A jobbing sheet-metal shop needs an open fiber laser cutting machine for flat sheet. It runs the machine itself on two shifts and pays for its repairs. Sheets arrive by crane or by hand from one long side. One person must be able to clear slag and cut-outs at floor level, from the operator's end. Whatever the beam wears away must be replaceable with hand tools.

The machine stands in a screened room, because the laser is Class 4. The room's door switch must stop the beam (IEC 60825-1), and stops follow IEC 60204-1. Chiller, fume fan and gas bottles belong to the site. The air carries metal dust and sparks.

The maker builds machines from sheet and welded tube, 200 of this one a year. It has no press tools or moulds. Long frames are machined by an outside shop, in one visit each.

| Need | Target or limit |
|---|---|
| Sheet, cut out to its edges | 3000 × 1500 mm |
| Heaviest sheet | 800 kg |
| Laser power | 1.5 kW |
| Rapid speed, along and across | 80 m/min |
| Contour error on a 1 m part | 0.2 mm |
| Height travel of the cutting head | at least 100 mm |
| Sheet above the floor | at most 750 mm |
| Floor space with console, without hoses | 5.4 × 3.8 m |
| Overall height | 2.0 m |
| Mass, empty | 3000 kg |
| Supply | 380 V, three phase, 9 kW |
| Fume hose | 200 mm |
| Cutting gas | nitrogen at 20 bar, oxygen |

---

**What the brief loads**

An 800 kg sheet weighs 7850 N and is about 23 mm thick. The other hard case is stopping from 80 m/min, which is 1.333 m/s. I estimate 303 kg moving along the bed and 56 kg moving across it. Both are to be weighed.

**Decisions**

1. **The sheet lies still and a gantry moves.** A moving table would need 3000 mm of sheet plus 3025 mm of travel, over 6 m, and the floor allows 5.4 m. The strokes are 3025 and 1525 mm. Along the bed the nozzle starts 10 mm before the sheet and ends 15 mm past it. Across, it passes each edge by 12.5 mm.

2. **The guideways sit below the sheet.** Slat tips stand 650 mm above the floor. The bellows over the rails end at 595.5 mm and the skirts at 640 mm, so with the gantry at the rear nothing on the right side stands in a sheet's way. Cables and console take the left side.

3. **The bed is welded tube, machined once.** Two 200 × 200 × 8 mm S235 girders weigh about 400 kg. In cast iron with 15 mm walls they would weigh about 680 kg and need a pattern. Sills, posts and cross members complete the frame. It is stress relieved, and then all rail and rack pads are milled in one set-up. The pads start as 25 mm bar and finish with seats at 20 mm and 4 mm shoulders, which locate rails and racks without fitting work.

4. **Slats carry the sheet, and the owner can cut new ones.** There are 48 plain 3 mm slats at 64 mm pitch, dropped into four combs. An inner comb takes 460/1500 of the load, or 0.80 N/mm. Over 1064 mm between cross members that gives 0.80 × 1064²/8 = 113 N m. On the 52 × 4.76 mm below the slots this is about 53 MPa. Screwed-on 6 mm shields protect the cross members from the beam. The beam also wears the combs, 50 mm below the slat tips, so they are not welded in. A tongue at the rear of each lies in a fork under the table's cross tube, and two screws hold its other end, in a lug that starts 14 mm past the nozzle's reach. A comb is 3093 mm long. Laid at 20° it takes 2940 × 1149 mm of a sheet, so the owner can cut that too.

5. **The gantry is driven on both sides.** With one drive, 3.4 kN acting 1027 mm off centre would press each guide block sideways with about 6.6 kN and yaw the beam. Each side therefore has an 850 W servo, a 5:1 reducer and a 30-tooth pinion that moves 200 mm a turn.
   - Speed: 400 rpm at the pinion and 2000 at the motor, which allows 3000.
   - Thrust: 2 × 5.4 × 5/0.0318 × 0.92 = 1.56 kN rated, 4.05 kN peak.
   - Need: a limit switch leaves 80 mm before the buffers. Stopping there takes 1.333²/0.16 = 11.1 m/s², or 3.4 kN plus the rotors' share.

   The carriage has one 750 W servo at 7:1, running at 2800 rpm. It gives 1.46 kN peak and needs 1.24 kN plus its rotor's share to stop in 40 mm.

6. **The beam is an aluminium extrusion.** It weighs about 70 kg. A 200 × 200 × 8 mm steel tube would weigh 104 kg before its pads are welded on. The die is the one special tool, used for 444 m a year. With I ≈ 58 × 10⁶ mm⁴ over 1980 mm, the carriage's 549 N bends it 0.02 mm. Sideways, at 12 m/s², carriage and beam together bend it about 0.05 mm. One rail on top and one on the front face hold the carriage against tipping.

7. **A ball screw lifts the head.** Travel is 120 mm, from 5 mm below new slat tips to 115 mm above them. The screw gives 1.3 × 2π/0.010 × 0.92 = 751 N against 78 N of slide and head. A brake holds the head when power is off.

8. **Fume is drawn only where the cut is.** Each of three zones has its own damper. One open zone gets the whole flow, where three open intakes would share it. The intake has 3 × 150 × 76 mm = 0.034 m², the port below it 0.031 m² and the 196 mm spigot bore 0.030 m², so nothing throttles before the hose. A hood keeps slag out of the intake.

9. **Scrap falls into three carts.** Hoppers sloped at 32° feed carts 800 mm wide and 1014 mm long, which roll out at the operator's end. Lift-off links let each cart draw the next. One long drawer would need over 3 m of clear floor in front, and could not be wheeled away in parts.

10. **Lines run in three drag chains.** Motor leads, gas, water and fiber share them. The fiber has a fenced lane in the two long chains, so hoses cannot crush it. The chains bend at 200, 150 and 200 mm.

11. **Stopping takes two stages.** A stop button or the room's door switch cuts the laser and gas at once, and the drives brake. Torque is removed 0.3 s later, since braking from full speed takes about 0.12 s.

**Making 200 a year**

- Frame tube is sawn and welded.
- Covers, hoppers and cabinet are 1.5 to 3 mm sheet, laser cut and folded. Sheet too thin to tap gets clinch nuts.
- Carriage and Z plates are milled from 6061, because rails and bearings need true seats.
- Rails, racks, reducers, servos, laser source, head and chains are bought.

**Assembly**

1. Weld, relieve, mill and paint the bed. Fit the duct dampers, then hoppers, table, combs, slats and cover plate.
2. Lay rails and racks. Fit the end seats, then the beam, and dowel it.
3. Fit the carriage and the Z unit. Set each pinion's mesh with its push screw.
4. Lay the cross and head chains, then fit end caps and skirts. The left cable trays and the long chain go on after them.
5. Roll in the carts, set up the cabinet, draw in and connect the lines, and test earth and stops.

**Service**

Slats lift out by hand. With the gantry at the rear and two screws out, each comb then slides 25 mm toward the operator's end and lifts out. The two middle shields follow after four screws each. The right skirts lift off after three screws each; on the left the cable trays must come off first, and the cabinet must be moved away from the front one. A hatch under eight slats opens each damper, and the duct is raked through the front end. An oil pump feeds the guide blocks, the ball nut and the racks' felt wheels.

**Check against the brief**

| Target | Verdict |
|---|---|
| Sheet 3000 × 1500 | Met: strokes 3025 × 1525 mm. For cuts at the rear edge the sheet is first drawn 10 mm off its stops, clear of the table's cross tube |
| 800 kg | Met by calculation: combs 53 MPa, cross members about 6 MPa, against at least 140 MPa yield for DC01, the weaker of the two steels used |
| 1.5 kW | Met by the bought source and head |
| 80 m/min | Met: motors at 2000 and 2800 of 3000 rpm |
| Contour 0.2 mm | To be tested. Mesh play up to 0.10, reducer 0.03 and beam 0.05 mm add up to 0.18 at full acceleration, before the give of guides and end seats. So the controller holds contours to 3 m/s², where the beam bends 0.01 and the sum is 0.14 mm, which leaves 0.06 mm for that give |
| Head travel 100 mm | Met: 120 mm |
| Sheet height 750 mm | Met: 650 mm |
| Floor 5.4 × 3.8 m | Met: 4.81 × 3.37 m |
| Height 2.0 m | To be checked once the wider fiber bends are drawn: about 1.7 m now, at the head's chain, plus 0.1 m for the cross chain's taller loop and what the wider bend on the carriage takes |
| Mass 3000 kg | To be tested: estimated 2450 kg |
| 9 kW | To be tested: 5.3 source + 2.85 motors + 0.4 cooler + 0.2 controls = 8.8 kW at rated output, before the drives' losses. To stay within 9 kW, motors and drives together would have to reach 92%, which servos this small don't, so the controller must keep the axes below rated output while the laser fires. Short peaks go higher, for about 0.1 s as the axes speed up, which mains and breakers bear. The mean over a cutting job is to be measured |
| Hose 200 mm | Met: 200 mm spigot with a 204 mm rim |
| Gas | Met for the lines: valves, tee and pressure switches are rated 30 bar. The head's own rating is to be confirmed |
| Door switch and stops | Provided; to be tested on each machine |
| Clearing scrap alone | To be tested with full carts, since the first one draws the others |
| Worn pieces, hand tools | Met for slats, combs and the two middle shields; the two end shields lie in the shade of the table's cross tubes. Missed for the hoppers, which lie under the table. They and the end shields that hold them must be screwed clear of the table's cross tubes, where a key reaches them from above, and the hoppers split so that they pass up between these tubes and the table's sides after combs and shields. How the split hoppers stay tight has to be worked out |
| Two shifts | Not shown: the life of guides, racks, ball screw and chains must be calculated from the yearly travel, which the buyer has yet to name |

**Weak spots**

- The fiber bends at 150 mm in the cross chain. It also lies in fixed bends of about 150 mm in the cabinet and the cable trunk, 100 mm on the gantry and 85 mm on the carriage. A break could let 1.5 kW burn out beside the oxygen line, so the cross chain must bend at 200 mm and every fixed bend keep to the fiber maker's least radius. The chain's loop grows 2 × 50 = 100 mm taller, and the room in the trunk and on gantry and carriage has to be worked out. The fiber's life in the wider chain needs testing.
- The cross rails have a bellows only to the left of the carriage. On the right, the blocks' wipers alone keep dust out, so a bellows or fixed cover must be added there.
- The carriage's estimated stopping length equals the 40 mm available, so it may touch its buffer. That takes 100 J: the carriage brings at most 50 J plus its rotor's share, and rated thrust 19 J over the buffer's whole 40 mm. Peak thrust would add 58 J and exceed the 100 J, so the limit to rated thrust that the next point sets for the gantry must hold for the carriage too.
- Two bed buffers absorb 430 J. The gantry brings an estimated 320 J, and rated thrust adds 66 J over their 42 mm. Peak thrust would add 170 J and exceed them. So once a limit switch has tripped, the controller lets the drives push toward the buffers with rated thrust at most, which makes 386 J. Braking keeps its peak.
- Aluminium on a steel bed grows about 0.2 mm more for each 10 K, which loads the guide blocks sideways. This load is still to be calculated for the shop's range of temperature; if it is too high, one end seat must give sideways.
- The nozzle cannot park clear of the sheet, and it can reach the slats. The height control lifts it on contact. With the gantry at the rear, the head's door overhangs the sheet by about 90 mm, in the way of a sheet lowered by crane. The gantry must run that much further back, and room for this has to be found.

The model below does not yet have the wider fiber bends, the gantry's longer run to the rear, the cover on the right of the cross rails or the replaceable hoppers with their end shields. The machine is not released until these are drawn and tried, and the drives' torque limit at the buffers is tested.

design.py (build123d, millimetres) builds the pieces and their assembly, and ends with product, the parts list, where each made piece names the folder of its shop programs. Part 1 of 6:

FILE: design.py
"""Open fiber laser cutter for sheet of 3000 x 1500. x runs across the bed, y from the rear wall to the operator's end."""

import math
from contextlib import contextmanager
from itertools import pairwise
from types import SimpleNamespace as Sizes

from build123d import *


X, Y, Z = Vector(1, 0, 0), Vector(0, 1, 0), Vector(0, 0, 1)
SIDES = {"left": -1, "right": 1}

# Sheet gauges and plate
T15, T2, T3, T5, T6, T13, T19, T25 = 1.52, 1.9, 3.04, 4.76, 6.35, 12.7, 19.05, 25.4
FACED = 18.5  # T25 plate, milled on both faces
LONG_R = 6  # outside radius of the long folds
EDGE_BREAK = (0.2, 0.5)  # on all cut edges of steel sheet and tube, by hand unless the piece is tumbled; they are drawn square

# Metric fasteners: ISO 261 pitch, ISO 273 clearance, ISO 4762, ISO 7380 and ISO 4032 heads
PITCH = {3: 0.5, 4: 0.7, 5: 0.8, 6: 1, 8: 1.25, 10: 1.5, 12: 1.75, 24: 3}
CLEAR = {3: 3.4, 4: 4.5, 5: 5.5, 6: 6.6, 8: 9, 10: 11, 12: 13.5}
SINK = {4: 7.8, 5: 9.5, 6: 11, 8: 14.5}
CAP_HEAD = {3: (5.5, 2.5), 4: (7, 3), 5: (8.5, 4), 6: (10, 5), 8: (13, 6), 10: (16, 8), 12: (18, 10)}
BUTTON_HEAD = {4: (7.6, 2.2, 2.5), 5: (9.5, 2.75, 3), 6: (10.5, 3.3, 4)}
NUT = {"M8": (8, 13, 6.8), "M10": (10, 16, 8.4), "M12": (12, 18, 10.8), "M24": (24, 36, 21.5), "M10x1.25": (10, 16, 5), "M12x1": (12, 18, 6), "M12x1.5": (12, 18, 6), "M16x1.5": (16, 24, 8)}
CLINCH = {4: (5.41, 7.87, 2), 5: (6.35, 8.7, 2), 6: (8.75, 11, 4)}  # self-clinching nuts: hole, body, height
DOWEL, DOWEL_SEAT, WIDE_WASHER = (8, 28), 7.97, (23, 8.4, 4)
PIPE_THREAD = (9.73, 0.907)  # ISO 228 G1/8

# Body and axes
LENGTH, WIDTH, TOP, HEM = 4450, 2400, 640, 70
MID = LENGTH / 2
Y_STROKE, X_STROKE, Z_STROKE = 3025, 1525, 120
GANTRY_Y, CARRIAGE_X = 3535, -162
TABLE_Y, SHEET_STOP, SHEET_STOP_X, SHEET_STOP_Y = (155, 1100, 4295), (20, 13), (-765, -225, 315), 34
NOZZLE_Y, PAST_EDGE, Z_RESERVE = 335, 10, 5  # nozzle ahead of the beam's middle; its reach past the sheet stops and under the slat tips
FIRST_CUT = TABLE_Y[1] + SHEET_STOP_Y + SHEET_STOP[0] / 2 - PAST_EDGE
Y_RANGE = (FIRST_CUT - GANTRY_Y - NOZZLE_Y, FIRST_CUT + Y_STROKE - GANTRY_Y - NOZZLE_Y)
X_RANGE = (-X_STROKE / 2 - CARRIAGE_X, X_STROKE / 2 - CARRIAGE_X)
# A limit switch trips DOG_LEAD past the stroke; from 80 m/min the drives then stop Y in 76 and X in 40
Y_OVERRUN, X_OVERRUN, DOG_LEAD = 85, 45, 5  # from the end of a stroke to its buffer

# Welded bed; tube sections are (width, height, wall)
BED_L, GIRDER_X, GIRDER_TOP, SILL_Z = 4240, 980, 515, 100
GIRDER, SILL, POST, CROSS = (200, 200, 8), (200, 100, 6), (150, 150, 6), (100, 150, 6)
POST_H = GIRDER_TOP - GIRDER[1] - SILL_Z - SILL[1]
CROSS_L = 2 * GIRDER_X - GIRDER[0]
FEET_Y = [975 * k for k in range(-2, 3)]
ZONE, ZONES = 1064, 3
CROSS_Y = [160, *(1100 + ZONE * k for k in range(ZONES + 1))]
ZONE_Y = [y + ZONE / 2 for y in CROSS_Y[1:-1]]
FOOT_PLATE, VENT = 150, 6.5

# Table
TABLE_W, TABLE_SIDE, TABLE_CROSS = 1720, (80, 120, 5), (100, 120, 6)
TABLE_IN = TABLE_W - 2 * TABLE_SIDE[0]
CROSS_TOP = TOP - TABLE_SIDE[1] - 2 * T13
TABLE_PAD, TABLE_PAD_X, TABLE_BOLT = (136, 56), 774, 34
SLAT_L, SLAT_H, SLAT_TIP, SLATS, SLAT_PITCH, TOOTH = 1550, 95, 650, 48, 64, (50, 36, 2)
FIELD_Y, FIELD_L = (TABLE_Y[1] + TABLE_Y[2]) / 2, TABLE_Y[2] - TABLE_Y[1] - TABLE_CROSS[0]
SLAT_Y = [SLAT_PITCH * (k - (SLATS - 1) / 2) for k in range(SLATS)]
COMB_X, COMB_Z, COMB_TOP, COMB_SLOT = (-690, -230, 230, 690), CROSS_TOP + T2 + T6, 600, 3.5
COMB_TONGUE, COMB_SCREWS, COMB_LUG_Z = (24, 15), ((36, 62), 543), 534  # the tongue's reach and height; the screws' distances from the table's front tube, and their level
COVER, COVER_Y, COVER_SCREW_X, COVER_SCREW_Y = (1610, 910), 626, (-620, 0, 620), 442
HANDLE, HANDLE_X = Sizes(d=10, span=100, rise=36, r=15), 762

# Hoppers, scrap drawers and fume duct
HOPPER = Sizes(top=790, mouth=370, z=490, slope=32, lip=22, upstand=28, length=ZONE - CROSS[0] - 2 * T2, flange=49.5)
# On the left slope, measured down it and along the bed: 0.034 m2 of intake under a hood, and the hatch over the damper
INTAKE, INTAKE_PITCH, HOOD = (150, 76), 81, Sizes(down=(8, 220), end=-60, high=58)
SERVICE, SERVICE_AT, SERVICE_LAP = (230, 460), (150, 200), 22
SHIELD, SHIELD_SCREW_X, SHIELD_SCREW_Y = (1400, 100), (-460, 460), 25
DRAWER_GAP, DRAWER_Y, DRAWER_HANDLE_Z = 50, 1133, 90
DRAWER, DRAWER_LINK = (800, ZONE - DRAWER_GAP, 125), Sizes(w=60, leg=28, play=2)
CASTOR, CASTOR_AT = Sizes(d=50, w=20, trail=18, stem=15), (365, 480)
TRACK, TRACK_X, TRACK_Y, HANGER = (60, 30, 4), 434, (1070, 4340), (30, 50, 3)
FLARE = Sizes(length=104, wide=42, tip=6)
HANGER_Z = (141, CROSS_TOP - CROSS[1])
DUCT, DUCT_X, DUCT_Z, DUCT_Y = (260, 205), -735, 94, (150, 4130)
DUCT_TOP, DUCT_L = DUCT_Z + DUCT[1] + T3, DUCT_Y[1] - DUCT_Y[0]
RISER, RISER_X, RISER_Y = (150, 250, 4), -705, -300
GATE = Sizes(stroke=240, lug=140, axis=28, bracket=430)  # open, the gate clears its port, and its tip stays in the slot under the riser's wall
AIR_VALVE_AT, AIR_VALVE_SCREWS = (-90, 520), [(-10, -15), (10, 15)]
# Fume spigot, for a hose of 200, which is drawn over the rim and clamped behind it
SPIGOT, SPIGOT_AT, SPIGOT_OUT, SPIGOT_RIM, SPIGOT_HOLE = (200, 2), (-760, 197), 55, (204, 2, 22), 214
DUCT_FLANGE, DUCT_FLANGE_SCREWS = (284, 230), (118, 92)
CLEAN_OUT, CLEAN_OUT_COVER, CLEAN_OUT_SCREWS = (290, 210), (334, 234), (157, 80)  # in the front cap, before the duct's screwed end

# Skirts, end caps, trim
CAP, CAP_R, CAP_RETURN = (LENGTH - BED_L) / 2 - T5, 40, 48
CAP_SCREW_X, CAP_SCREW_Z = 1172, (180, 495)
SEAM, SEAM_GAP, SKIRT_LIP, SKIRT_FOOT = 2320, 1, 18, 50
SKIRT_Y = {"rear": (CAP + SEAM_GAP, SEAM - SEAM_GAP), "front": (SEAM + SEAM_GAP, LENGTH - CAP - SEAM_GAP)}
RIB_Y = {"rear": (520, 1270, 2020), "front": (2770, 3770, 4220)}
RIB_Z, RIB_SCREW, ARM = 470, (50, 24), (50, 6, 110)
HOOK_Y, HOOK_X, HOOK_W = {"rear": (400, 2100), "front": (2550, 4100)}, 1172, 80
GRIP, GRIP_AT = (170, 44), (2185, 580)
TRIM_DEPTH, TRIM_Z, TRIM_HEAD, TRIM_LEAN, TRIM_R = 20, (200, 300, 638), (240, 498), 14, 60
TRIM_TAIL, TRIM_TIP, TRIM_LINE = (SEAM + SEAM_GAP, 3000), (3020, 3215), (12, 12)
PLINTH_DEPTH, PLINTH_Z = 35, (68, 190)
BOSS_D, TRIM_BOSS, PLINTH_BOSS = 12, TRIM_DEPTH - T15, PLINTH_DEPTH - T2
TRIM_FIX = {"head": [(390, 560), (450, 250), (1350, 250), (2240, 250)], "tail": [(TRIM_TAIL[0] + 80, 250), (TRIM_TAIL[1] - 80, 250)], "tip": [(TRIM_TIP[0] + 50, 250), (TRIM_TIP[1] - 50, 250)]}
LINE_Y = (TRIM_TIP[1] + SEAM_GAP, SKIRT_Y["front"][1])
LINE_FIX, PLINTH_FIX = (-480, 0, 480), (-900, 0, 900)
SKIRT_PORT, TRUNK_PORT, PORT_D = (3680, 290), (-1255, 3820), 30  # way in for the dampers' air and leads

# Profile rails, to the sizes of the HG 25 and HG 15 series
RAIL25 = Sizes(w=23, h=22, waist=16.6, hole=7, head=11, sink=9, top=40, gap=5.5, block_w=48, block_l=84, steel_l=58, grid=35, m=6, deep=8, shoulder=4, nipple=32)
RAIL15 = Sizes(w=15, h=15, waist=11, hole=4.5, head=7.5, sink=5.3, top=28, gap=4.3, block_w=34, block_l=61.4, steel_l=39.4, grid=26, m=4, deep=5, shoulder=3, nipple=22)
RAIL_PITCH, NIPPLE = 60, (6, 7)
Y_RAIL_L, Y_RAIL_X, Y_RAIL_Y, X_RAIL_L, Z_RAIL_L = 3720, 925, 2250, 1960, 340
# The welded bed is stress relieved at 600 C; then 5 of stock is milled off its pads, which leaves a shoulder for each rail and rack
RAIL_PAD_W, RACK_PAD_W, PAD_H, PAD_BAR = 40, 30, 20, 25  # each pad is two bars end to end, milled in one pass
PAD_TOP = GIRDER_TOP + PAD_H

# Rack drives: module 2, helix 19.53, the same pinion and reducer frame on Y and X
MODULE, TEETH, HELIX, PRESSURE, BACKLASH = 2, 30, 19.528, 20, 0.1
TOOTH_PITCH = math.pi * MODULE / math.cos(math.radians(HELIX))
PITCH_R = TEETH * TOOTH_PITCH / (2 * math.pi)
RACK = Sizes(length=1780, side=24, back=22, screw=14, holes=[125 * (k + 0.5) for k in range(-7, 7)])
PINION_X, PINION_Y, X_PINION_Y = 995, -343, 35
RACK_PAD_X = PINION_X + PITCH_R + RACK.screw
PINION_W, SHAFT_D, SHAFT_NECK, KEY = 25, 22, 14, (6, 20, 3.5)  # DIN 6885 key
REDUCER = Sizes(frame=90, pilot=80, circle=100, length=118, y_ratio=5, x_ratio=7, clamp=(5, 14.5, 100))
DRIVE_PLATE, DRIVE_SCREWS = (100, 180, 12), (30, 78)
PUSH_BLOCK, PUSH_X, PUSH_Z, PUSH_BOLT, PAIR = (16, 50, 22), -64, 12, 45, 17
FELT_D, FELT_Y = 36, 112
FELT_X = PITCH_R - MODULE - FELT_D / 2 - 0.1
Y_MOTOR = Sizes(frame=130, pilot=110, circle=145, m=8, flange=12, length=137, shaft=19, out=40, plugs=(45, 92))
X_MOTOR = Sizes(frame=80, pilot=70, circle=90, m=6, flange=8, length=115, shaft=19, out=40, plugs=(50, 85))
Z_MOTOR = Sizes(frame=60, pilot=50, circle=70, m=5, flange=7, length=135, shaft=14, out=30, plugs=(55, 105))
Y_BUFFER_D, Y_BUFFER_L, X_BUFFER_D, X_BUFFER_L, BUFFER_Z = 48, 60, 40, 40, 25
BUFFER_POST, STRIKER, STOP_SCREW = (50, 50, 45), (50, 20, 50), 15
SENSOR_L, SENSOR_DROP, Y_SENSOR_X, X_SENSOR_Y = 42, 10.5, 1057, -97
# Rear or left limit, the other limit, and home; the limits stand further apart than the overrun, so that the way back stays free
Y_SWITCHES, X_SWITCHES = (-300, -200, -170), (-36, 12, 36)
SENSOR_GAP = {"steel": 1.5, "aluminium": 1}  # set by the thread of the switch
Y_DOG_L, X_DOG_L, DOG_H, DOG_SCREW, DOG_END = 130, 70, 46, 8, 20  # a dog stays under its switch through the whole overrun

# Gantry; y from the beam's middle
SHOE_X, SHOE_Y, SHOE_Z, Y_BLOCKS = (870, 1135), (-455, 155), PAD_TOP + RAIL25.top, (-195, 70)
SHOE_TOP = SHOE_Z + FACED
STRIKER_Y = (SHOE_Y[0] + STRIKER[1] / 2, SHOE_Y[1] - STRIKER[1] / 2)
Y_STOP_GAP = Y_OVERRUN + Y_BUFFER_L + BUFFER_POST[1] / 2
Y_STOPS = (GANTRY_Y + SHOE_Y[0] + Y_RANGE[0] - Y_STOP_GAP, GANTRY_Y + SHOE_Y[1] + Y_RANGE[1] + Y_STOP_GAP)
BEAM = Sizes(length=2220, half=95, front=92, z=775, high=200, deck=185, wing=(123, 14), wall=8, rib=6, rail_y=-70, rail_z=55, seat=40, rack_edge=62)
BEAM_TOP = BEAM.z + BEAM.high
SEAT, SEAT_X, SEAT_BOLT_Y = (236, 270), 990, 109
SEAT_BOLTS, SEAT_DOWEL = [(x, -SEAT_BOLT_Y) for x in (-60, 0, 60)] + [(x, SEAT_BOLT_Y) for x in (0, 36, 72)], (30, -SEAT_BOLT_Y)  # the front row stands past the rail's end
CHEEK, CHEEK_X, WEB_Y = (256, BEAM.z - FACED - SHOE_TOP), 102, -20
BEAM_PORTS = [(-80, 186), (80, 186), (-82, 12), (80, 12)]
SPACER_L, SPACER_AT = 50, (1000, 935)
HOUSING_X, HOUSING_Y, HOUSING_Z = (982, 1175), (-BEAM.half - SPACER_L - T2, 165), (603, 1080)
HOUSING_SCREW_X, HOUSING_SCREW_Z = 1135, {-1: [860], 1: [860, 1010]}  # into the end plate, behind and in front
GUARD_X, GUARD, GUARD_Z, GUARD_POST, GUARD_SCREWS = 1005, (260, 120), (597, 905), 16, (117, (625, 870))
GRILLE = Sizes(slot=(26, 11), pitch=40, columns=5, rows=11, step=22, z=640)
X_TRAY_X, X_TRAY_Y, X_TRAY_Z, X_TRAY_OPEN = (-1360, 1100), (-330, -185), (842, 898), -1160
TRAY_BAR, TRAY_BAR_Y, TRAY_SCREW_X, TRAY_PORT, TRAY_SLOT = (40, 40, 3), -250, (1085, 1113), (900, -212), (110, 24, 10)
STAND_Y, STAND_H, STAND_SCREWS = (-330, -170), X_TRAY_Z[0] - TRAY_BAR[1] - SHOE_TOP, (1112, (-310, -190))
SENSOR_BOX_AT, SENSOR_BOX_SCREWS = (995, -170), 32
PUMP_Z, PUMP_SCREWS, OIL_WAY = 900, 58, (-45, 40)  # one oil line runs through the beam
PUMP_WINDOW, PUMP_WINDOW_Z, GANTRY_BUTTON = (110, 200), 940, (1140, 735)
METER = Sizes(length=84, side=16, screw=37, pitch=9, top=28)  # oil distributor: the main line's two ports, and five metered ones between them
SHOE_METER_AT, DECK_METER_AT, SLIDE_METER_Y = (915, -243), (70, 105), 237
OIL_HOLE, SHOE_OIL_Y, DECK_OIL_WAYS = 13, -70, ((0, -73), (22, 125))
CLOTH, BELLOWS_FRAME = 0.6, 5  # a pleat opens to twice its fold less 8, and shuts to 2.5
BELLOWS_BRACKET, BELLOWS_TAB_X = Sizes(w=164, reach=80, lap=35), 60  # the Y bellows pack into the end caps
Y_BELLOWS = Sizes(axis="Y", left=-114, right=114, top=SHOE_TOP + 2, low=(520, 520), pleats=69, fold=30, screws=[(-60, 550), (60, 550)])
X_BELLOWS = Sizes(axis="X", left=-157, right=130, top=1067, low=(800, 980), pleats=35, fold=30, screws=[(-60, 1030), (60, 1030)])

# Carriage; x from its middle
CARRIAGE_W, DECK_Y, DECK_T, APRON_T, APRON_Z, X_BLOCKS = 271, -125, 20, 25, 785, (-85, 85)
DECK_Z, APRON_Y = BEAM_TOP + RAIL25.top, BEAM.half + RAIL25.top
X_STOP = X_STROKE / 2 + CARRIAGE_W / 2 + X_OVERRUN + X_BUFFER_L + BUFFER_POST[1] / 2
APRON_SCREW_X, APRON_DOWEL_X = (-112, -42, 42, 112), (-77, 77)
DOWEL_DEPTH, DOWEL_SLOT = 12, 12  # one dowel of the deck stands in a reamed hole, the other in a slot that takes up the error of their distance
GUSSET, GUSSET_FOOT, GUSSET_BACK = (66, 110, 20), (38, 56), (30, 90)
BOX_Y, BOX_Z, BOX_SKIRT, BOX_RIM = (-385, 255), (1060, 1388), 800, 22
BOX_SCREWS = [(-60, 1025), (110, 1025), (147, 880), (147, 960)]
ROOF_SCREW_Y, ROOF_LIP = (-350, -60, 220), 24
CHAIN_BRACKET, BRACKET_SCREW = (90, 50, 30), 20
VALVES_AT, REGULATOR_AT, VALVE_SCREWS, JUNCTION_AT = [(-88, -315), (-30, -280)], (44, -315), 32, (70, -180)
DOOR_DEPTH, DOOR_OPEN, HINGE_Z, PANE, PANE_Z, PANE_LAP = 178, 115, (900, 1267), (228, 400, 3), 1185, 20
HINGE, DOOR_GAP = Sizes(length=44, leaf=21, t=4, rise=6, barrel=10, screw=(14, 13)), 2
LATCH = Sizes(y=14, z=1240, thread=20, pin=6, travel=6, gap=2)  # M12 x 1.5 index plunger

# Z unit, lying on its back: y runs up from Z_FOOT, z forward from the apron
Z_FOOT, Z_BODY, Z_CHANNEL, Z_FLOOR, Z_AXIS = 840, (160, 385, 60), 70, 17, 42
Z_BODY_SCREWS, Z_RAIL_X, Z_RAIL_Y, Z_BLOCKS = ((-22, 22), (25, 140)), 55, 190, (200, 310)
Z_END_SCREWS = ((-48, 48), (18, 42))
SLIDE, SLIDE_Y, SLIDE_Z = (154, 16), (155, 360), Z_BODY[2] + RAIL15.top
SCREW = Sizes(d=16, lead=10, thread=(95, 308), journal=(12, 36), drive=(10, 15), tail=(10, 11))
BALL_NUT = Sizes(d=28, length=57, flange=(48, 10), flats=40, circle=38)  # DIN 69051 nut
NUT_BLOCK, NUT_BLOCK_Y, NUT_BLOCK_SCREWS = (56, 22), (240, 280), ((-19, 19), (250, 270))
SUPPORT, FIXED_L, FLOATING_L, SUPPORT_X, FIXED_SCREWS = (60, 43), 25, 20, 23, (6, 19)  # BK12 and BF12 supports
MOTOR_PLATE, COUPLING, Z_STOP = (120, 74, 15), (32, 40), (28, 20, 14)  # the nut meets a stop 4 past each end of the stroke
Z_SENSOR_Y, STRIP_SCREWS, Z_BELLOWS_X = (33, 362), ((100, 290), 45), (-25, 25)
Z_TAIL, Z_TAB, Z_TAB_SCREW = 12, 14, 8  # the body runs on below y = 0, so that the bellows has 9 to spare at both ends of the stroke
HEAD_BACK = NOZZLE_Y - APRON_Y - APRON_T - SLIDE_Z - SLIDE[1]
NOZZLE_Z = SLAT_TIP - Z_RESERVE + Z_STROKE
HEAD_W, HEAD_H, HEAD_EARS, AMPLIFIER_Z = 90, 390, ((-55, 55), (239, 324)), (225, 295)
LENS_Z, WINDOW_Z, GAS_Z, WATER_Z, PLUG_L, PLUG_WATER = (150, 250), (112, 335), 97, 290, 85, (20, 40)
FOCUS_SOCKET = (31, -26, 364)
MAST_W, MAST_SCREWS = 70, ((-20, 20), 345)

# Drag chains: link pitch, height and width, radius at the links' stops, links between the anchors, turn of a link in the bend, camber beyond it, tilt of the moving anchor, side of the fiber's lane
Y_CHAIN = Sizes(name="Y", pitch=70, high=60, wide=140, radius=200, links=35, turn=18, camber=0, tilt=0, start=(1830, 420), end=(3085, X_TRAY_Z[0] + T3 + 30), middle=-1305, fiber=1)
X_CHAIN = Sizes(name="X", pitch=66, high=50, wide=96, radius=150, links=25, turn=25, camber=0.8, tilt=0, start=(68, X_TRAY_Z[0] + T3 + 25), end=(CARRIAGE_X + CARRIAGE_W / 2 - BRACKET_SCREW + 33, 1212), middle=-275, fiber=-1)
Z_CHAIN = Sizes(name="Z", pitch=66, high=44, wide=80, radius=200, links=12, turn=19, camber=0, tilt=14, start=(-150, BOX_Z[1] - T2 - BRACKET_SCREW + 33), end=(321, 1402), middle=0, fiber=0)
LINK_WALL, LINK_BAR, PIVOT_D, LINK_SWING, ANCHOR_SCREW, ANCHOR_FLOOR = 10, 6, 18, 36, 20, 5  # the stops that keep a bought chain's radius are left off, so the drawn links swing further
FIBER_LANE, DIVIDER = 11, (12, 2)  # in the long chains an upright fences the fiber off, and a shelf makes two decks of the rest
Y_TRAY_X, Y_TRAY_Y, Y_TRAY_H = (-1410, -1225), (150, 2000, 3900), 75
Y_TRAY_Z = Y_CHAIN.start[1] - Y_CHAIN.high / 2 - T2
OUTRIGGER, OUTRIGGER_Y, OUTRIGGER_SCREW = (40, 40, 5), (700, 1650, 2450, 3400), -1392
INLET_X, INLET_Z, LINE_SWITCH = [-1382 + 32 * k for k in range(5)], 38, Sizes(seat=11, length=60, socket=(30, 22))
INLETS = dict(zip(("water in", "water out", "nitrogen", "oxygen", "air"), INLET_X))

# Console cabinet; x from its middle, y from its back
CABINET_W, CABINET_Y, CABINET_Z, CABINET_FLOOR = 700, 3535, 80, 120
CABINET_X = Y_TRAY_X[0] - CABINET_W / 2
ROOF = Sizes(z=1305, slope=7, r=50, drop=95)
HOOP = Sizes(y=1035, knee=1010, lean=15, rise=490, depth=150, r=60, bar=35, gap=2.5)
CABINET_D = HOOP.y + HOOP.depth
HOOP_W = CABINET_W + 2 * (TRIM_BOSS + T2)
FRONT_KNEE = HOOP.knee + HOOP.depth * math.tan(math.radians(HOOP.lean / 2))
FRONT_RISE = HOOP.rise + (FRONT_KNEE - HOOP.knee)
HOOP_FIX, CONSOLE_BACK, CONSOLE_SCREW = [(1110, 250), (1110, 900), (1040, 1290)], 370, (392, 16)
LAMP_AT, LAMP = (250, 830), Sizes(d=44, pole=20, high=232, lens=125)
CABINET_FEET = ((-290, 290), (70, 1110))
HATCH_Y, HATCH_Z, HATCH_HINGE_Z, HATCH_DEPTH, HATCH_OPEN, LOCK_IN, LOCK_L = (80, 950), (160, 1160), (260, 660, 1060), 30, 110, 32, 36
STRAP = Sizes(w=25, t=1.5, y=500, door_z=1130, shelf_x=-258, loop=24, low=690, plate=5, eye=10)  # taut with the door open
DOOR_FRAME, DOOR_SEAL, TONGUE_LAP = Sizes(out=8, lap=16), (12, 6), 12  # the door's rim presses the seal in by a third
ENTRY, ENTRY_Y, ENTRY_Z, ENTRY_BOLT = (160, 70, 4), 150, Y_TRAY_Z + 50, 115  # the fiber's plug, 56 across collar and nipples, passes it
ENTRY_FRAME, ENTRY_SCREWS, ENTRY_PITCH = (190, 96, 16), (88, 22), (16, 20)
MAINS_AT, PLANT_AT, INTERLOCK_AT, WATER_AT, GLAND_HOLE = (40, 200), (40, 280), (40, 360), (40, (1015, 1085)), 25.5
SHELF_Y, SHELF_Z, SHELF_W, SOURCE, SOURCE_SCREWS = 600, 970, 500, (532, 483, 148), (200, 232)  # 19 inch source
SOURCE_PORTS = (-170, -80, 10, 90, 170)  # fiber, control, mains, water in and out
DRIP_TRAY, DRAIN_AT, DRAIN = Sizes(x=50, y=190, z=935, depth=30), (300, 262), (10, 1, 25)
BEARER, HINGE_POST_Y = (30, 40, 2), 986
BEARER_X = T2 - CABINET_W / 2 + BEARER[1] + BEARER[0] / 2
PANEL, PANEL_AT, PANEL_SCREWS = (650, 740), (615, 550), (305, 350)
EARTH_AT = {"panel": (-300, -270), "floor": (230, 880), "door": (340, -400), "bed": (-1130, OUTRIGGER_Y[-1]), "gantry": (1115, -157), "carriage": (-90, -170)}
LUG, TOOTHED_WASHER = Sizes(t=1, reach=28), (10, 5.3, 0.6)
DRIVES_X, DRIVES_Y, SERVO_DRIVE = (250, 180, 110, 40), 240, (50, 160, 170)
MODULES = {"Motion controller": ((-170, 240), (200, 150, 70)), "Height controller": ((-80, 10), (130, 90, 45)), "Mains filter": ((-230, 10), (90, 100, 60))}
DIN_Y, DIN_L, WIRE_DUCT_Y, RAIL_SCREW_X = -210, 570, (110, -95, -315), (-270, 270)  # EN 60715 rail
BREAKERS = {"Breaker": 32, "Source breaker": 16, "Control breaker": 6, "Drive breaker": 16}  # amperes
DIN_UNITS = {name: (56 * k - 230, (54, 82, 70)) for k, name in enumerate(BREAKERS)}
DIN_UNITS |= {"Contactor": (-5, (45, 78, 88)), "Safety relay": (43, (45, 100, 112)), "Power supply": (100, (63, 125, 114)), "Terminal strip": (200, (100, 48, 42))}
BOARD, BOARD_AT, BOARD_SCREWS, BOARD_HOLE, BOARD_LIFT, SOCKET_H = (300, 120, 1.6), (150, 8), ((-144, 0, 144), (-54, 54)), 3.2, 12, 12
BOARD_PLUGS = {"supply": (-130, -43), "enable": (-112, -43), "dampers": (-72, -43), "lamp": (-48, -43), "plant": (-24, -43), "gantry": (16, -43), "carriage": (68, -43), "media": (114, -43),
               "outputs": (-44, 43), "inputs": (86, 43)}
SCREEN, SCREEN_AT, COOLER, COOLER_Z, BEZEL = (480, 310), 225, (360, 600), 490, 20
BUTTON_X, BUTTON_Z, BUTTON_HOLE = {"Stop button": -220, "Start button": -100, "Main switch": 220}, 920, 22.3  # IEC 60947 hole


# Features


def sin(degrees):
    return math.sin(math.radians(degrees))


def cos(degrees):
    return math.cos(math.radians(degrees))


def tan(degrees):
    return math.tan(math.radians(degrees))


def both(half, middle=0):
    return middle - half, middle + half


def mean(span):
    return (span[0] + span[1]) / 2


def size(span):
    return span[1] - span[0]


def grid(xs, ys, zs=0):
    xs, ys, zs = (v if isinstance(v, (list, tuple)) else [v] for v in (xs, ys, zs))
    return [(x, y, z) for x in xs for y in ys for z in zs]


def bolt_square(circle, z=0):
    return grid(both(circle / 2 * cos(45)), both(circle / 2 * cos(45)), z)


def rail_holes(length):
    count = math.ceil(length / RAIL_PITCH)
    return [RAIL_PITCH * (k - (count - 1) / 2) for k in range(count)]


def block_holes(rail, centres):
    return [p for x, y, z in centres for p in grid(both(rail.grid / 2, x), both(rail.grid / 2, y), z)]


def at(point, up=Z, along=None):
    return Plane(point, x_dir=(X if abs(up.X) < 0.9 else Y) if along is None else along, z_dir=up).location


def within(frame, points):
    return [tuple((frame * Pos(*p)).position) for p in points]


def leaning(plane, rise, ahead=0):
    """(y, z) of a point up a leaning face."""
    return tuple(plane.from_local_coords((0, rise, ahead)))[1:]


def block(x, y, z, mode=Mode.ADD):
    """A box; each size is a span (from, to) or a centred length."""
    spans = [sorted(v) if isinstance(v, tuple) else both(v / 2) for v in (x, y, z)]
    with Locations(tuple(map(mean, spans))):
        Box(*map(size, spans), mode=mode)


def pins(points, d, length, up=Z, mode=Mode.ADD):
    with Locations(*[at(p, up) for p in points]):
        Cylinder(d / 2, length, align=(Align.CENTER, Align.CENTER, Align.MIN), mode=mode)


def barrel(d, z0, z1, mode=Mode.ADD):
    pins([(0, 0, z0)], d, z1 - z0, mode=mode)


def holes(points, d, depth, up=Z):
    """Holes from a face that looks along up; at a thread's own diameter they are tapped through."""
    pins(points, d, depth, -up, Mode.SUBTRACT)


def tapped(points, m, depth, up=Z):
    """Blind threads, drilled three pitches deeper."""
    holes(points, m, depth, up)
    holes(points, round(m - PITCH[m], 1), depth + 3 * PITCH[m], up)


def sunk(points, m, depth, up=Z, below=1):
    """Clearance holes, counterbored for cap screws."""
    holes(points, CLEAR[m], depth, up)
    holes(points, SINK[m], m + below, up)


def slab(corners, thickness, plane=Plane.XY, r=0, mode=Mode.ADD):
    with BuildSketch(plane) as outline:
        Polygon(*corners, align=None)
        if r:
            fillet(outline.vertices(), r)
    extrude(outline.sketch, thickness, dir=plane.z_dir, mode=mode)


def oblong(x, y):
    (x0, x1), (y0, y1) = (sorted(v) if isinstance(v, tuple) else both(v / 2) for v in (x, y))
    return [(x0, y0), (x1, y0), (x1, y1), (x0, y1)]


def windows(points, w, h, r, depth, plane=Plane.XY):
    """Openings with round corners, cut to both sides of the plane; slots, if r is half the width."""
    with BuildSketch(plane) as openings:
        with Locations(*[p[:2] for p in points]):
            if 2 * r < min(w, h):
                RectangleRounded(w, h, r)
            else:
                SlotOverall(max(w, h), min(w, h), rotation=0 if w > h else 90)
    extrude(openings.sketch, depth, both=True, mode=Mode.SUBTRACT)


def hexagon(flats, z0, z1, mode=Mode.ADD):
    with BuildSketch(Plane.XY.offset(z0)) as outline:
        RegularPolygon(flats / 2, 6, major_radius=False)
    extrude(outline.sketch, z1 - z0, mode=mode)


def turned(profile):
    """A solid about z from a profile of (diameter, z)."""
    with BuildSketch(Plane.XZ) as half:
        Polygon(*[(d / 2, z) for d, z in profile], align=None)
    revolve(half.sketch, Axis.Z)


def tube(section, length, plane=Plane.XY):
    w, h, wall = section
    with BuildSketch(plane) as ring:
        RectangleRounded(w, h, 2 * wall)
        RectangleRounded(w - 2 * wall, h - 2 * wall, wall, mode=Mode.SUBTRACT)
    extrude(ring.sketch, length / 2, both=True)


def fold(plane, path, span, t, rolled=None):
    """Folded sheet: path is one face of its section, the metal lies to the left, and span runs along the plane's normal.
    Bends have an inside radius of t; rolled gives the outside radius of the corners that it numbers."""
    points = [Vector(p) for p in path]
    lefts = [Z.cross((b - a).normalized()) for a, b in pairwise(points)]
    mitres = [lefts[0], *((a + b) / (1 + a.dot(b)) for a, b in pairwise(lefts)), lefts[-1]]
    behind = [p + m * t for p, m in zip(points, mitres)]
    start, end = sorted(span) if isinstance(span, tuple) else both(span / 2)
    with BuildSketch(plane.offset(start)) as section:
        Polygon(*[(p.X, p.Y) for p in points + behind[::-1]], align=None)
        for k, (a, b) in enumerate(pairwise(lefts), 1):
            outside = (rolled or {}).get(k, 2 * t)
            corners = (points[k], behind[k]) if a.cross(b).Z > 0 else (behind[k], points[k])
            for corner, r in zip(corners, (outside, outside - t)):
                fillet(section.vertices().sort_by_distance(corner)[0], r)
    extrude(section.sketch, end - start, dir=plane.z_dir)


def pan(corners, depth, t, bare=(), outside=None):
    """Sheet on z = 0 with a wall folded up along each edge but the bare ones; corners run anticlockwise, and walls meet edge to edge."""
    points = [Vector(p) for p in corners]
    count, r = len(points), outside or 2 * t
    ways = [(b - a).normalized() for a, b in pairwise(points + points[:1])]
    inset = [0 if k in bare else r for k in range(count)]
    floor = [p + (ways[k] * inset[k - 1] - ways[k - 1] * inset[k]) / ways[k - 1].cross(ways[k]).Z for k, p in enumerate(points)]
    ears = [(r - t) * tan(ways[k - 1].get_angle(ways[k]) / 2) - 0.2 if inset[k] and inset[k - 1] else 0 for k in range(count)]
    slab([(p.X, p.Y) for p in floor], t)
    for k in range(count):
        if inset[k]:
            after = (k + 1) % count
            edge, length = Plane(floor[after], x_dir=ways[k].cross(Z), z_dir=-ways[k]), (floor[after] - floor[k]).length
            with BuildSketch(edge) as bend:
                with Locations((0, r)):
                    Circle(r)
                    Circle(r - t, mode=Mode.SUBTRACT)
                Rectangle(r, r, align=Align.MIN, mode=Mode.INTERSECT)
            extrude(bend.sketch, length, dir=edge.z_dir)
            slab(oblong((r - t, r), (r, depth)), length + ears[k] + ears[after], edge.offset(-ears[after]))


def nut_holes(piece):
    """The holes that a sheet's clinch nuts are pressed into."""
    for m, points, up, t in CLINCH_SEATS[piece]:
        holes(points, CLINCH[m][0], t, up)


def hinge_screws(levels):
    return [z for level in levels for z in both(HINGE.screw[1], level)]


def lead_in(piece, d):
    """Chamfers the upper mouth of a bore."""
    chamfer(piece.edges().filter_by(GeomType.CIRCLE).filter_by(lambda e: abs(2 * e.radius - d) < 0.01).group_by(Axis.Z)[-1], 0.5)


def other_hand(piece, about=Plane.YZ):
    with BuildPart() as other:
        mirror(piece, about)
    return other.part


# Bed


def make_girder():
    with BuildPart() as girder:
        tube(GIRDER, BED_L, Plane.XZ)
        holes(grid(both(STOP_SCREW), [v for y in Y_STOPS for v in both(STOP_SCREW, y - MID)], GIRDER[1] / 2), 8, GIRDER[2])
        holes([(0, mean(FEET_Y[:2]), -GIRDER[1] / 2)], VENT, GIRDER[2], -Z)
    return girder.part


def make_sill():
    with BuildPart() as sill:
        tube(SILL, BED_L, Plane.XZ)
        holes(grid(0, FEET_Y, -SILL[1] / 2), 25, SILL[2], -Z)  # the feet's studs rise into the tube
    return sill.part


def make_bed_post():
    with BuildPart() as post:
        tube(POST, POST_H)
        holes([(POST[0] / 2, 0, 0)], VENT, POST[2], X)
    return post.part


def make_cross_member():
    with BuildPart() as member:
        tube(CROSS, CROSS_L, Plane.YZ)
        holes(grid(SHIELD_SCREW_X, both(SHIELD_SCREW_Y), CROSS[1] / 2), 6, CROSS[2])
        holes(grid(both(TABLE_PAD_X - TABLE_BOLT), 0, CROSS[1] / 2), CLEAR[12], CROSS[2])  # the table's bolts cannot bottom
    return member.part


def make_bed_end_plate():
    with BuildPart() as plate:
        slab(oblong((Y_BELLOWS.left + 2, WIDTH / 2 - GIRDER_X - 4), (SILL_Z - 4, GIRDER_TOP - 2)), T5, Plane.XZ.offset(-T5 / 2), r=5)
        holes(grid(CAP_SCREW_X - GIRDER_X, T5 / 2, CAP_SCREW_Z), 7, T5, Y)
    return plate.part


def make_bellows_bracket():
    """y runs outward from the girder's end."""
    b = BELLOWS_BRACKET
    with BuildPart() as bracket:
        fold(Plane.YZ, [(-b.lap, 0), (b.reach + T3, 0), (b.reach + T3, Y_BELLOWS.top - GIRDER_TOP)], b.w, T3)
        holes([(x, b.reach + T3, z - GIRDER_TOP) for x, z in Y_BELLOWS.screws], CLEAR[5], T3, Y)
    return bracket.part


def make_foot_plate():
    with BuildPart() as plate:
        slab(oblong(FOOT_PLATE, FOOT_PLATE), T19, r=10)
        holes([(0, 0, T19)], 24, T19)
    return plate.part


def make_rail_pad():
    with BuildPart() as pad:
        block(RAIL_PAD_W, Y_RAIL_L / 2, (0, PAD_H))
        block((RAIL25.w / 2, RAIL_PAD_W / 2), Y_RAIL_L / 2, (PAD_H, PAD_H + RAIL25.shoulder))
        tapped(grid(0, rail_holes(Y_RAIL_L / 2), PAD_H), 6, 13.5)
    return pad.part


Y_DOGS = (GANTRY_Y + Y_SWITCHES[0] + Y_RANGE[0] - Y_DOG_L / 2 - DOG_LEAD, GANTRY_Y + Y_SWITCHES[1] + Y_RANGE[1] + Y_DOG_L / 2 + DOG_LEAD)
X_DOGS = (X_SWITCHES[0] - X_STROKE / 2 - X_DOG_L / 2 - DOG_LEAD, X_SWITCHES[1] + X_STROKE / 2 + X_DOG_L / 2 + DOG_LEAD)
DOG_DROP = DOG_H - DOG_SCREW - (RAIL25.top - SENSOR_DROP - SENSOR_GAP["steel"])  # its screws lie this far under the rail's seat
RACK_Y = mean(Y_DOGS)


def dog_screws(length, middles=(0,)):
    return [v for middle in middles for v in both(length / 2 - DOG_END, middle)]


def make_rack_pad():
    """Both ends are tapped for a dog, so that one piece serves all four places."""
    with BuildPart() as pad:
        block(RACK_PAD_W, RACK.length, (0, PAD_H))
        block((RACK.back - RACK.screw, RACK_PAD_W / 2), RACK.length, (PAD_H, PAD_H + RAIL25.shoulder))
        tapped(grid(0, RACK.holes, PAD_H), 6, 12)
        tapped(grid(RACK_PAD_W / 2, dog_screws(Y_DOG_L, both((size(Y_DOGS) - RACK.length) / 2)), PAD_H - DOG_DROP), 5, 10, X)
    return pad.part


def dog(length):
    with BuildPart() as plate:
        slab(oblong(length, (-DOG_SCREW, DOG_H - DOG_SCREW)), T3, r=3)
        holes(grid(dog_screws(length), 0, T3), CLEAR[5], T3)
    return plate.part


def make_limit_dog():
    return dog(Y_DOG_L)


def make_x_limit_dog():
    return dog(X_DOG_L)


def make_buffer_post():
    w, length, high = BUFFER_POST
    with BuildPart() as post:
        block(w, length, (0, high))
        sunk(grid(both(STOP_SCREW), both(STOP_SCREW), high), 8, high)
        tapped([(0, length / 2, BUFFER_Z)], 8, 19, Y)
    return post.part


def make_skirt_arm():
    leg, wall, length = ARM
    with BuildPart() as arm:
        slab([(0, 0), (leg, 0), (leg, wall), (wall, wall), (wall, leg), (0, leg)], length, Plane.YZ)
        holes([(WIDTH / 2 - T2 - RIB_SCREW[0] - GIRDER_X - GIRDER[0] / 2, leg / 2, 0)], 6, wall, -Z)
    return arm.part


def make_skirt_hook():
    reach = HOOK_X - GIRDER_X - SILL[0] / 2
    with BuildPart() as hook:
        fold(Plane.XZ, [(0, 95), (0, -8), (reach, -8), (reach, 18)], HOOK_W, T3)
    return hook.part


OUTRIGGER_X = (Y_TRAY_X[0] + 2, -GIRDER_X - GIRDER[0] / 2)


def make_outrigger():
    with BuildPart() as arm:
        tube(OUTRIGGER, size(OUTRIGGER_X), Plane.YZ)
        holes([(x - mean(OUTRIGGER_X), 0, OUTRIGGER[1] / 2) for x in (OUTRIGGER_SCREW, EARTH_AT["bed"][0])], 5, OUTRIGGER[2])
    return arm.part


# Table


def make_table_side():
    with BuildPart() as side:
        tube(TABLE_SIDE, BED_L, Plane.XZ)
    return side.part


def make_table_end():
    with BuildPart() as end:
        tube(TABLE_CROSS, TABLE_IN, Plane.YZ)
        holes(grid(COVER_SCREW_X, COVER_Y - COVER_SCREW_Y - TABLE_Y[0], TABLE_CROSS[1] / 2), 6, TABLE_CROSS[2])
    return end.part


def make_table_tie():
    with BuildPart() as tie:
        tube(TABLE_CROSS, TABLE_IN, Plane.YZ)
        holes(grid(COVER_SCREW_X, COVER_Y + COVER_SCREW_Y - TABLE_Y[1], TABLE_CROSS[1] / 2), 6, TABLE_CROSS[2])
        holes(grid(SHEET_STOP_X, SHEET_STOP_Y, TABLE_CROSS[1] / 2), 6, TABLE_CROSS[2])
    return tie.part


def make_table_pad():
    with BuildPart() as pad:
        slab(oblong(*TABLE_PAD), T13, r=7)
        holes([(-TABLE_BOLT, 0, T13)], 12, T13)
    return pad.part


def make_table_lug():
    with BuildPart() as lug:
        slab(oblong(*TABLE_PAD), T13, r=7)
        holes([(-TABLE_BOLT, 0, T13)], CLEAR[12], T13)
    return lug.part


def make_slat_comb():
    with BuildPart() as comb:
        with BuildSketch(Plane.YZ):
            Polygon(*oblong((1 - FIELD_L / 2, FIELD_L / 2 - COMB_TONGUE[0] - 2), (0, COMB_TOP - COMB_Z)), align=None)  # short enough to slide its tongue out
            Polygon(*oblong((-FIELD_L / 2 - COMB_TONGUE[0], 0), (0, COMB_TONGUE[1])), align=None)
            with Locations(*[(y, SLAT_TIP - SLAT_H - COMB_Z) for y in SLAT_Y]):
                Rectangle(COMB_SLOT, SLAT_H, align=(Align.CENTER, Align.MIN), mode=Mode.SUBTRACT)
        extrude(amount=T5 / 2, both=True)
        holes(grid(T5 / 2, [FIELD_L / 2 - y for y in COMB_SCREWS[0]], COMB_SCREWS[1] - COMB_Z), CLEAR[6], T5, X)
    return comb.part


def make_comb_fork():
    """Welded under the table's tie, with y from its middle; it keeps a comb's tongue from swaying, out of the beam."""
    with BuildPart() as fork:
        slab(oblong(30, (6, 42)), T13)
        block(6, (22, 42), (0, T13), Mode.SUBTRACT)
    return fork.part


def make_comb_lug():
    """Welded to the table's front tube at y = 0; its low end passes under the first slat."""
    with BuildPart() as lug:
        slab([(-72, 0), (0, 0), (0, 62), (-38, 62), (-38, 19), (-72, 19)], T6, Plane.YZ.offset(-T6 / 2))
        holes(grid(T6 / 2, [-y for y in COMB_SCREWS[0]], COMB_SCREWS[1] - COMB_LUG_Z), 6, T6, X)
    return lug.part


def make_slat():
    """The teeth stand a quarter pitch off centre, so that slats turned end for end stagger."""
    pitch, depth, land = TOOTH
    tips = [pitch * (k + 0.25) - SLAT_L / 2 for k in range(SLAT_L // pitch)]
    edge = [p for x in tips for p in ((x - land / 2, SLAT_H), (x + land / 2, SLAT_H), (x + pitch / 2, SLAT_H - depth))]
    with BuildPart() as slat:
        with BuildSketch(Plane.XZ):
            Polygon((-SLAT_L / 2, 0), (SLAT_L / 2, 0), (SLAT_L / 2, SLAT_H - depth / 2), *edge[::-1], (-SLAT_L / 2, SLAT_H - depth / 2), align=None)
        extrude(amount=T3 / 2, both=True)
    return slat.part


def make_cover_plate():
    with BuildPart() as cover:
        slab(oblong(*COVER), T3, r=3)
        holes(grid(COVER_SCREW_X, both(COVER_SCREW_Y), T3), 7, T3)
        holes(grid(both(HANDLE_X), both(HANDLE.span / 2), T3), CLEAR[5], T3)
    return cover.part


def make_bow_handle():
    left, right = both(HANDLE.span / 2)
    with BuildPart() as handle:
        with BuildLine(Plane.XZ):
            FilletPolyline((left, 0), (left, HANDLE.rise), (right, HANDLE.rise), (right, 0), radius=HANDLE.r)
        with BuildSketch():
            with Locations((left, 0)):
                Circle(HANDLE.d / 2)
        sweep()
        tapped(grid((left, right), 0), 5, 10, -Z)
    return handle.part


# Hoppers and scrap drawers


def hopper_z(x):
    """Height of the slope's underside, from its upper edge."""
    return (abs(x) - HOPPER.top) * tan(HOPPER.slope)


def make_hopper_slope():
    mouth = (HOPPER.top - HOPPER.mouth, hopper_z(HOPPER.mouth))
    with BuildPart() as slope:
        fold(Plane.XZ, [(0, HOPPER.upstand), (0, 0), mouth, (mouth[0], mouth[1] - HOPPER.lip)], HOPPER.length, T2)  # the upstand shuts the zone under the table's side
    return slope.part


# The upper face of a slope, with x down it
SLOPE_FACE = Plane((0, 0, 0), x_dir=(cos(HOPPER.slope), 0, -sin(HOPPER.slope)), z_dir=(sin(HOPPER.slope), 0, cos(HOPPER.slope))).offset(T2)
SERVICE_SCREWS = grid((0, SERVICE[0] / 2), both((SERVICE[1] + SERVICE_LAP) / 2))  # clear of the comb above


def make_hopper_grille():
    intake = grid((HOPPER.top + RISER_X) / cos(HOPPER.slope), [RISER_Y + k * INTAKE_PITCH for k in (-1, 0, 1)])
    with BuildPart() as grille:
        add(make_hopper_slope())
        windows(intake, *INTAKE, 6, T3, SLOPE_FACE)
        windows([SERVICE_AT], *SERVICE, 10, T3, SLOPE_FACE)
        nut_holes("Hopper grille")
    return grille.part


def make_intake_hood():
    """It lies parallel to the slope and sheds slugs and dross 45 past the intake; the fume comes in under its eave and its open end."""
    back, eave = HOOD.down
    with BuildPart() as hood:
        fold(Plane.XZ, [(eave, HOOD.high), (back, HOOD.high), (back, 0)], (-HOOD.end, HOPPER.length / 2), T3)
    return hood.part


def make_hopper_hatch():
    """With eight slats lifted out it comes up between the combs, and lays gate, cylinder and valve open."""
    with BuildPart() as hatch:
        slab(oblong(*(v + 2 * SERVICE_LAP for v in SERVICE)), T2, r=10)
        holes(SERVICE_SCREWS, 7, T2, -Z)
    return hatch.part


def make_hopper_end():
    top, low, margin = CROSS_TOP - HOPPER.z, hopper_z(HOPPER.mouth) - HOPPER.lip, 12
    half = [(HOPPER.mouth + margin, low), (HOPPER.top + margin, -margin), (HOPPER.top + margin, 0)]
    with BuildPart() as end:
        slab([*half, *[(-x, z) for x, z in half[::-1]]], T2, Plane.XZ)
        fold(Plane.YZ, [(0, -margin), (0, top), (HOPPER.flange, top)], SHIELD[0], T2)
        holes(grid(SHIELD_SCREW_X, CROSS[0] / 2 - SHIELD_SCREW_Y, top + T2), 7, T2)
    return end.part


def make_heat_shield():
    with BuildPart() as shield:
        slab(oblong(*SHIELD), T6, r=5)
        holes(grid(SHIELD_SCREW_X, both(SHIELD_SCREW_Y), T6), 7, T6)
    return shield.part


def make_track_hanger():
    with BuildPart() as hanger:
        tube(HANGER, size(HANGER_Z))
        holes([(HANGER[0] / 2, 0, 0)], VENT, HANGER[2], X)
    return hanger.part


def make_drawer_track():
    high, wide, wall = TRACK
    with BuildPart() as track:
        block((0, wide), size(TRACK_Y), high)
        block((wall, wide), size(TRACK_Y), high - 2 * wall, Mode.SUBTRACT)
    return track.part


def make_track_flare():
    """x runs outward from the track's guiding edge; it leads a drawer in from anywhere in the front cap's window."""
    with BuildPart() as flare:
        slab([(0, 0), (FLARE.wide, 0), (FLARE.wide, FLARE.length), (FLARE.wide - FLARE.tip, FLARE.length)], T13, Plane.XY.offset(-T13 / 2))
    return flare.part


def make_drawer_stop():
    with BuildPart() as stop:
        block(2 * TRACK_X - 16, (CROSS_Y[1] + HANGER[1] / 2 - DRAWER_Y, 0), 30)
    return stop.part


def make_scrap_drawer():
    w, length, depth = DRAWER
    with BuildPart() as drawer:
        pan(oblong(w, length), depth, T2)
        holes(grid(*map(both, CASTOR_AT), T2), 10.5, T2)
        holes(grid(both(HANDLE.span / 2), length / 2, DRAWER_HANDLE_Z), CLEAR[5], T2, Y)
    return drawer.part


def make_drawer_link():
    """Dropped over the rims of two drawers, so that each draws the next to the window; lifted off by hand."""
    half = DRAWER_GAP / 2 + T2 + DRAWER_LINK.play + 2 * T3
    with BuildPart() as link:
        fold(Plane.YZ, [(half, -DRAWER_LINK.leg), (half, T3), (-half, T3), (-half, -DRAWER_LINK.leg)], DRAWER_LINK.w, T3)
    return link.part


# Fume duct


def make_duct_trough():
    w, h = DUCT
    with BuildPart() as trough:
        fold(Plane.XZ, [(-w / 2, h), (-w / 2, 0), (w / 2, 0), (w / 2, h)], DUCT_L / 2, T2, {1: LONG_R, 2: LONG_R})
    return trough.part


DUCT_PORTS = grid(RISER_X - DUCT_X, [y + RISER_Y - mean(DUCT_Y) for y in ZONE_Y])


def make_duct_lid():
    with BuildPart() as lid:
        block(DUCT[0], DUCT_L, (0, T3))
        windows(DUCT_PORTS, RISER[0] - 18, RISER[1] - 18, 6, T3)
        nut_holes("Duct lid")
    return lid.part


def make_duct_end():
    """With it off, the duct is raked straight through to the spigot."""
    with BuildPart() as end:
        slab(oblong(*DUCT_FLANGE), T3, Plane.XZ, r=6)
        holes(grid(both(DUCT_FLANGE_SCREWS[0]), 0, both(DUCT_FLANGE_SCREWS[1])), CLEAR[6], T3, Y)
    return end.part


def duct_flange(thickness, screw_hole):
    with BuildPart() as flange:
        slab(oblong(*DUCT_FLANGE), thickness, Plane.XZ, r=6)
        holes([(SPIGOT_AT[0] - DUCT_X, 0, 0)], SPIGOT[0] - 2 * SPIGOT[1], thickness, Y)
        holes(grid(both(DUCT_FLANGE_SCREWS[0]), 0, both(DUCT_FLANGE_SCREWS[1])), screw_hole, thickness, Y)
    return flange.part


def make_duct_flange():
    return duct_flange(T6, 6)


def make_spigot_flange():
    return duct_flange(T3, CLEAR[6])


def make_fume_spigot():
    length = DUCT_Y[0] - T6 - T3 + SPIGOT_OUT
    with BuildPart() as spigot:
        barrel(SPIGOT[0], 0, length)
        barrel(SPIGOT[0] - 2 * SPIGOT[1], 0, length, Mode.SUBTRACT)
    return spigot.part


def make_spigot_rim():
    d, wall, length = SPIGOT_RIM
    with BuildPart() as rim:
        barrel(d, 0, length)
        barrel(d - 2 * wall, 0, length, Mode.SUBTRACT)
    return rim.part

def make_duct_hanger():
    with BuildPart() as hanger:
        tube((RISER[0], HANGER[1], HANGER[2]), HANGER_Z[1] - DUCT_TOP)
        holes([(0, HANGER[1] / 2, 0)], VENT, HANGER[2], Y)
    return hanger.part


RISER_H = HOPPER.z + hopper_z(RISER_X) - DUCT_TOP - T3


def make_fume_riser():
    with BuildPart() as riser:
        tube(RISER, 2 * RISER_H, Plane.XY.offset(RISER_H))
        split(bisect_by=Plane((0, 0, RISER_H), z_dir=(sin(HOPPER.slope), 0, cos(HOPPER.slope))), keep=Keep.BOTTOM)
    return riser.part


def make_gate_guide():
    w, length = RISER[0] - 2 * RISER[2], RISER[1] - 2 * RISER[2]
    with BuildPart() as guide:
        slab(oblong(w + 36, (-length / 2 - 18, GATE.lug + GATE.stroke)), T3, r=4)
        block(w, (-length / 2, GATE.bracket), (0, T3), Mode.SUBTRACT)
    return guide.part


def make_damper_gate():
    with BuildPart() as gate:
        fold(Plane.YZ, [(RISER[2] - RISER[1] / 2, 0), (GATE.lug, 0), (GATE.lug, GATE.axis + 16)], RISER[0] - 2 * RISER[2] - 2, T2)
        windows([(0, GATE.axis + 20)], 10.5, 50.5, 5.25, T2, Plane.XZ.offset(-GATE.lug))
    return gate.part


def make_cylinder_bracket():
    with BuildPart() as bracket:
        fold(Plane.YZ, [(-T3, GATE.axis + 22), (-T3, 0), (40, 0)], 60, T3)
        windows([(0, GATE.axis + 20)], 22.2, 62.2, 11.1, T3, Plane.XZ)
    return bracket.part


# End caps, skirts and trim


def end_cap():
    half = WIDTH / 2
    with BuildPart() as cap:
        fold(Plane.XY, [(CAP_RETURN - half, CAP), (-half, CAP), (-half, 0), (half, 0), (half, CAP), (half - CAP_RETURN, CAP)], (HEM, TOP - T2), T2, {2: CAP_R, 3: CAP_R})
        nut_holes("Rear cap")
    return cap.part


def make_rear_cap():
    with BuildPart() as cap:
        add(end_cap())
        holes([(SPIGOT_AT[0], 0, SPIGOT_AT[1])], SPIGOT_HOLE, T2, -Y)
    return cap.part


def make_front_cap():
    with BuildPart() as cap:
        add(end_cap())
        windows([(0, HEM)], 2 * TRACK_X, 2 * DRAWER[2] + 16, 8, T2, Plane.XZ)  # the drawers come out here
        windows([(-DUCT_X, SPIGOT_AT[1])], *CLEAN_OUT, 8, T2, Plane.XZ)
        nut_holes("Front cap")
    return cap.part


def make_duct_hatch():
    with BuildPart() as hatch:
        slab(oblong(*CLEAN_OUT_COVER), T2, r=8)
        holes(grid(*map(both, CLEAN_OUT_SCREWS), T2), CLEAR[5], T2)
    return hatch.part


def make_cap_lid():
    with BuildPart() as lid:
        with BuildSketch(Plane.XY.offset(-T2)) as top:
            Rectangle(WIDTH, CAP - 3 * T2, align=(Align.CENTER, Align.MIN))
            fillet(top.vertices().group_by(Axis.Y)[0], CAP_R)
        extrude(amount=T2)
        for side in SIDES.values():
            block((side * (WIDTH / 2 - CAP_RETURN), side * WIDTH / 2), (CAP_R, CAP), (-T2, 0))
        fold(Plane.YZ, [(CAP, -42), (CAP, 0), (CAP_R, 0)], WIDTH - 2 * CAP_RETURN - 4, T2)
    return lid.part


def skirt_screws(end):
    """Where trim and plinth are screwed from behind, as (y, z)."""
    trim = TRIM_FIX["head"] if end == "rear" else TRIM_FIX["tail"] + TRIM_FIX["tip"] + [(mean(LINE_Y) + y, TRIM_Z[0] + TRIM_LINE[1] / 2) for y in LINE_FIX]
    return trim + [(mean(SKIRT_Y[end]) + y, mean(PLINTH_Z)) for y in PLINTH_FIX]


def right_skirt(end):
    middle = mean(SKIRT_Y[end])
    with BuildPart() as skirt:
        fold(Plane.XZ, [(-SKIRT_FOOT, HEM), (0, HEM), (0, TOP), (-SKIRT_LIP, TOP)], size(SKIRT_Y[end]), T2, {1: LONG_R, 2: LONG_R})
        holes([(0, y - middle, z) for y, z in skirt_screws(end)], CLEAR[5], T2, X)
        windows(grid(HOOK_X - T3 / 2 - WIDTH / 2, [y - middle for y in HOOK_Y[end]]), T3 + 1, HOOK_W + 6, 1, T2, Plane.XY.offset(HEM))
        if end == "rear":
            windows([(GRIP_AT[0] - middle, GRIP_AT[1])], GRIP[0] - 8, GRIP[1] - 8, 3, T2, Plane.YZ)
    return skirt.part
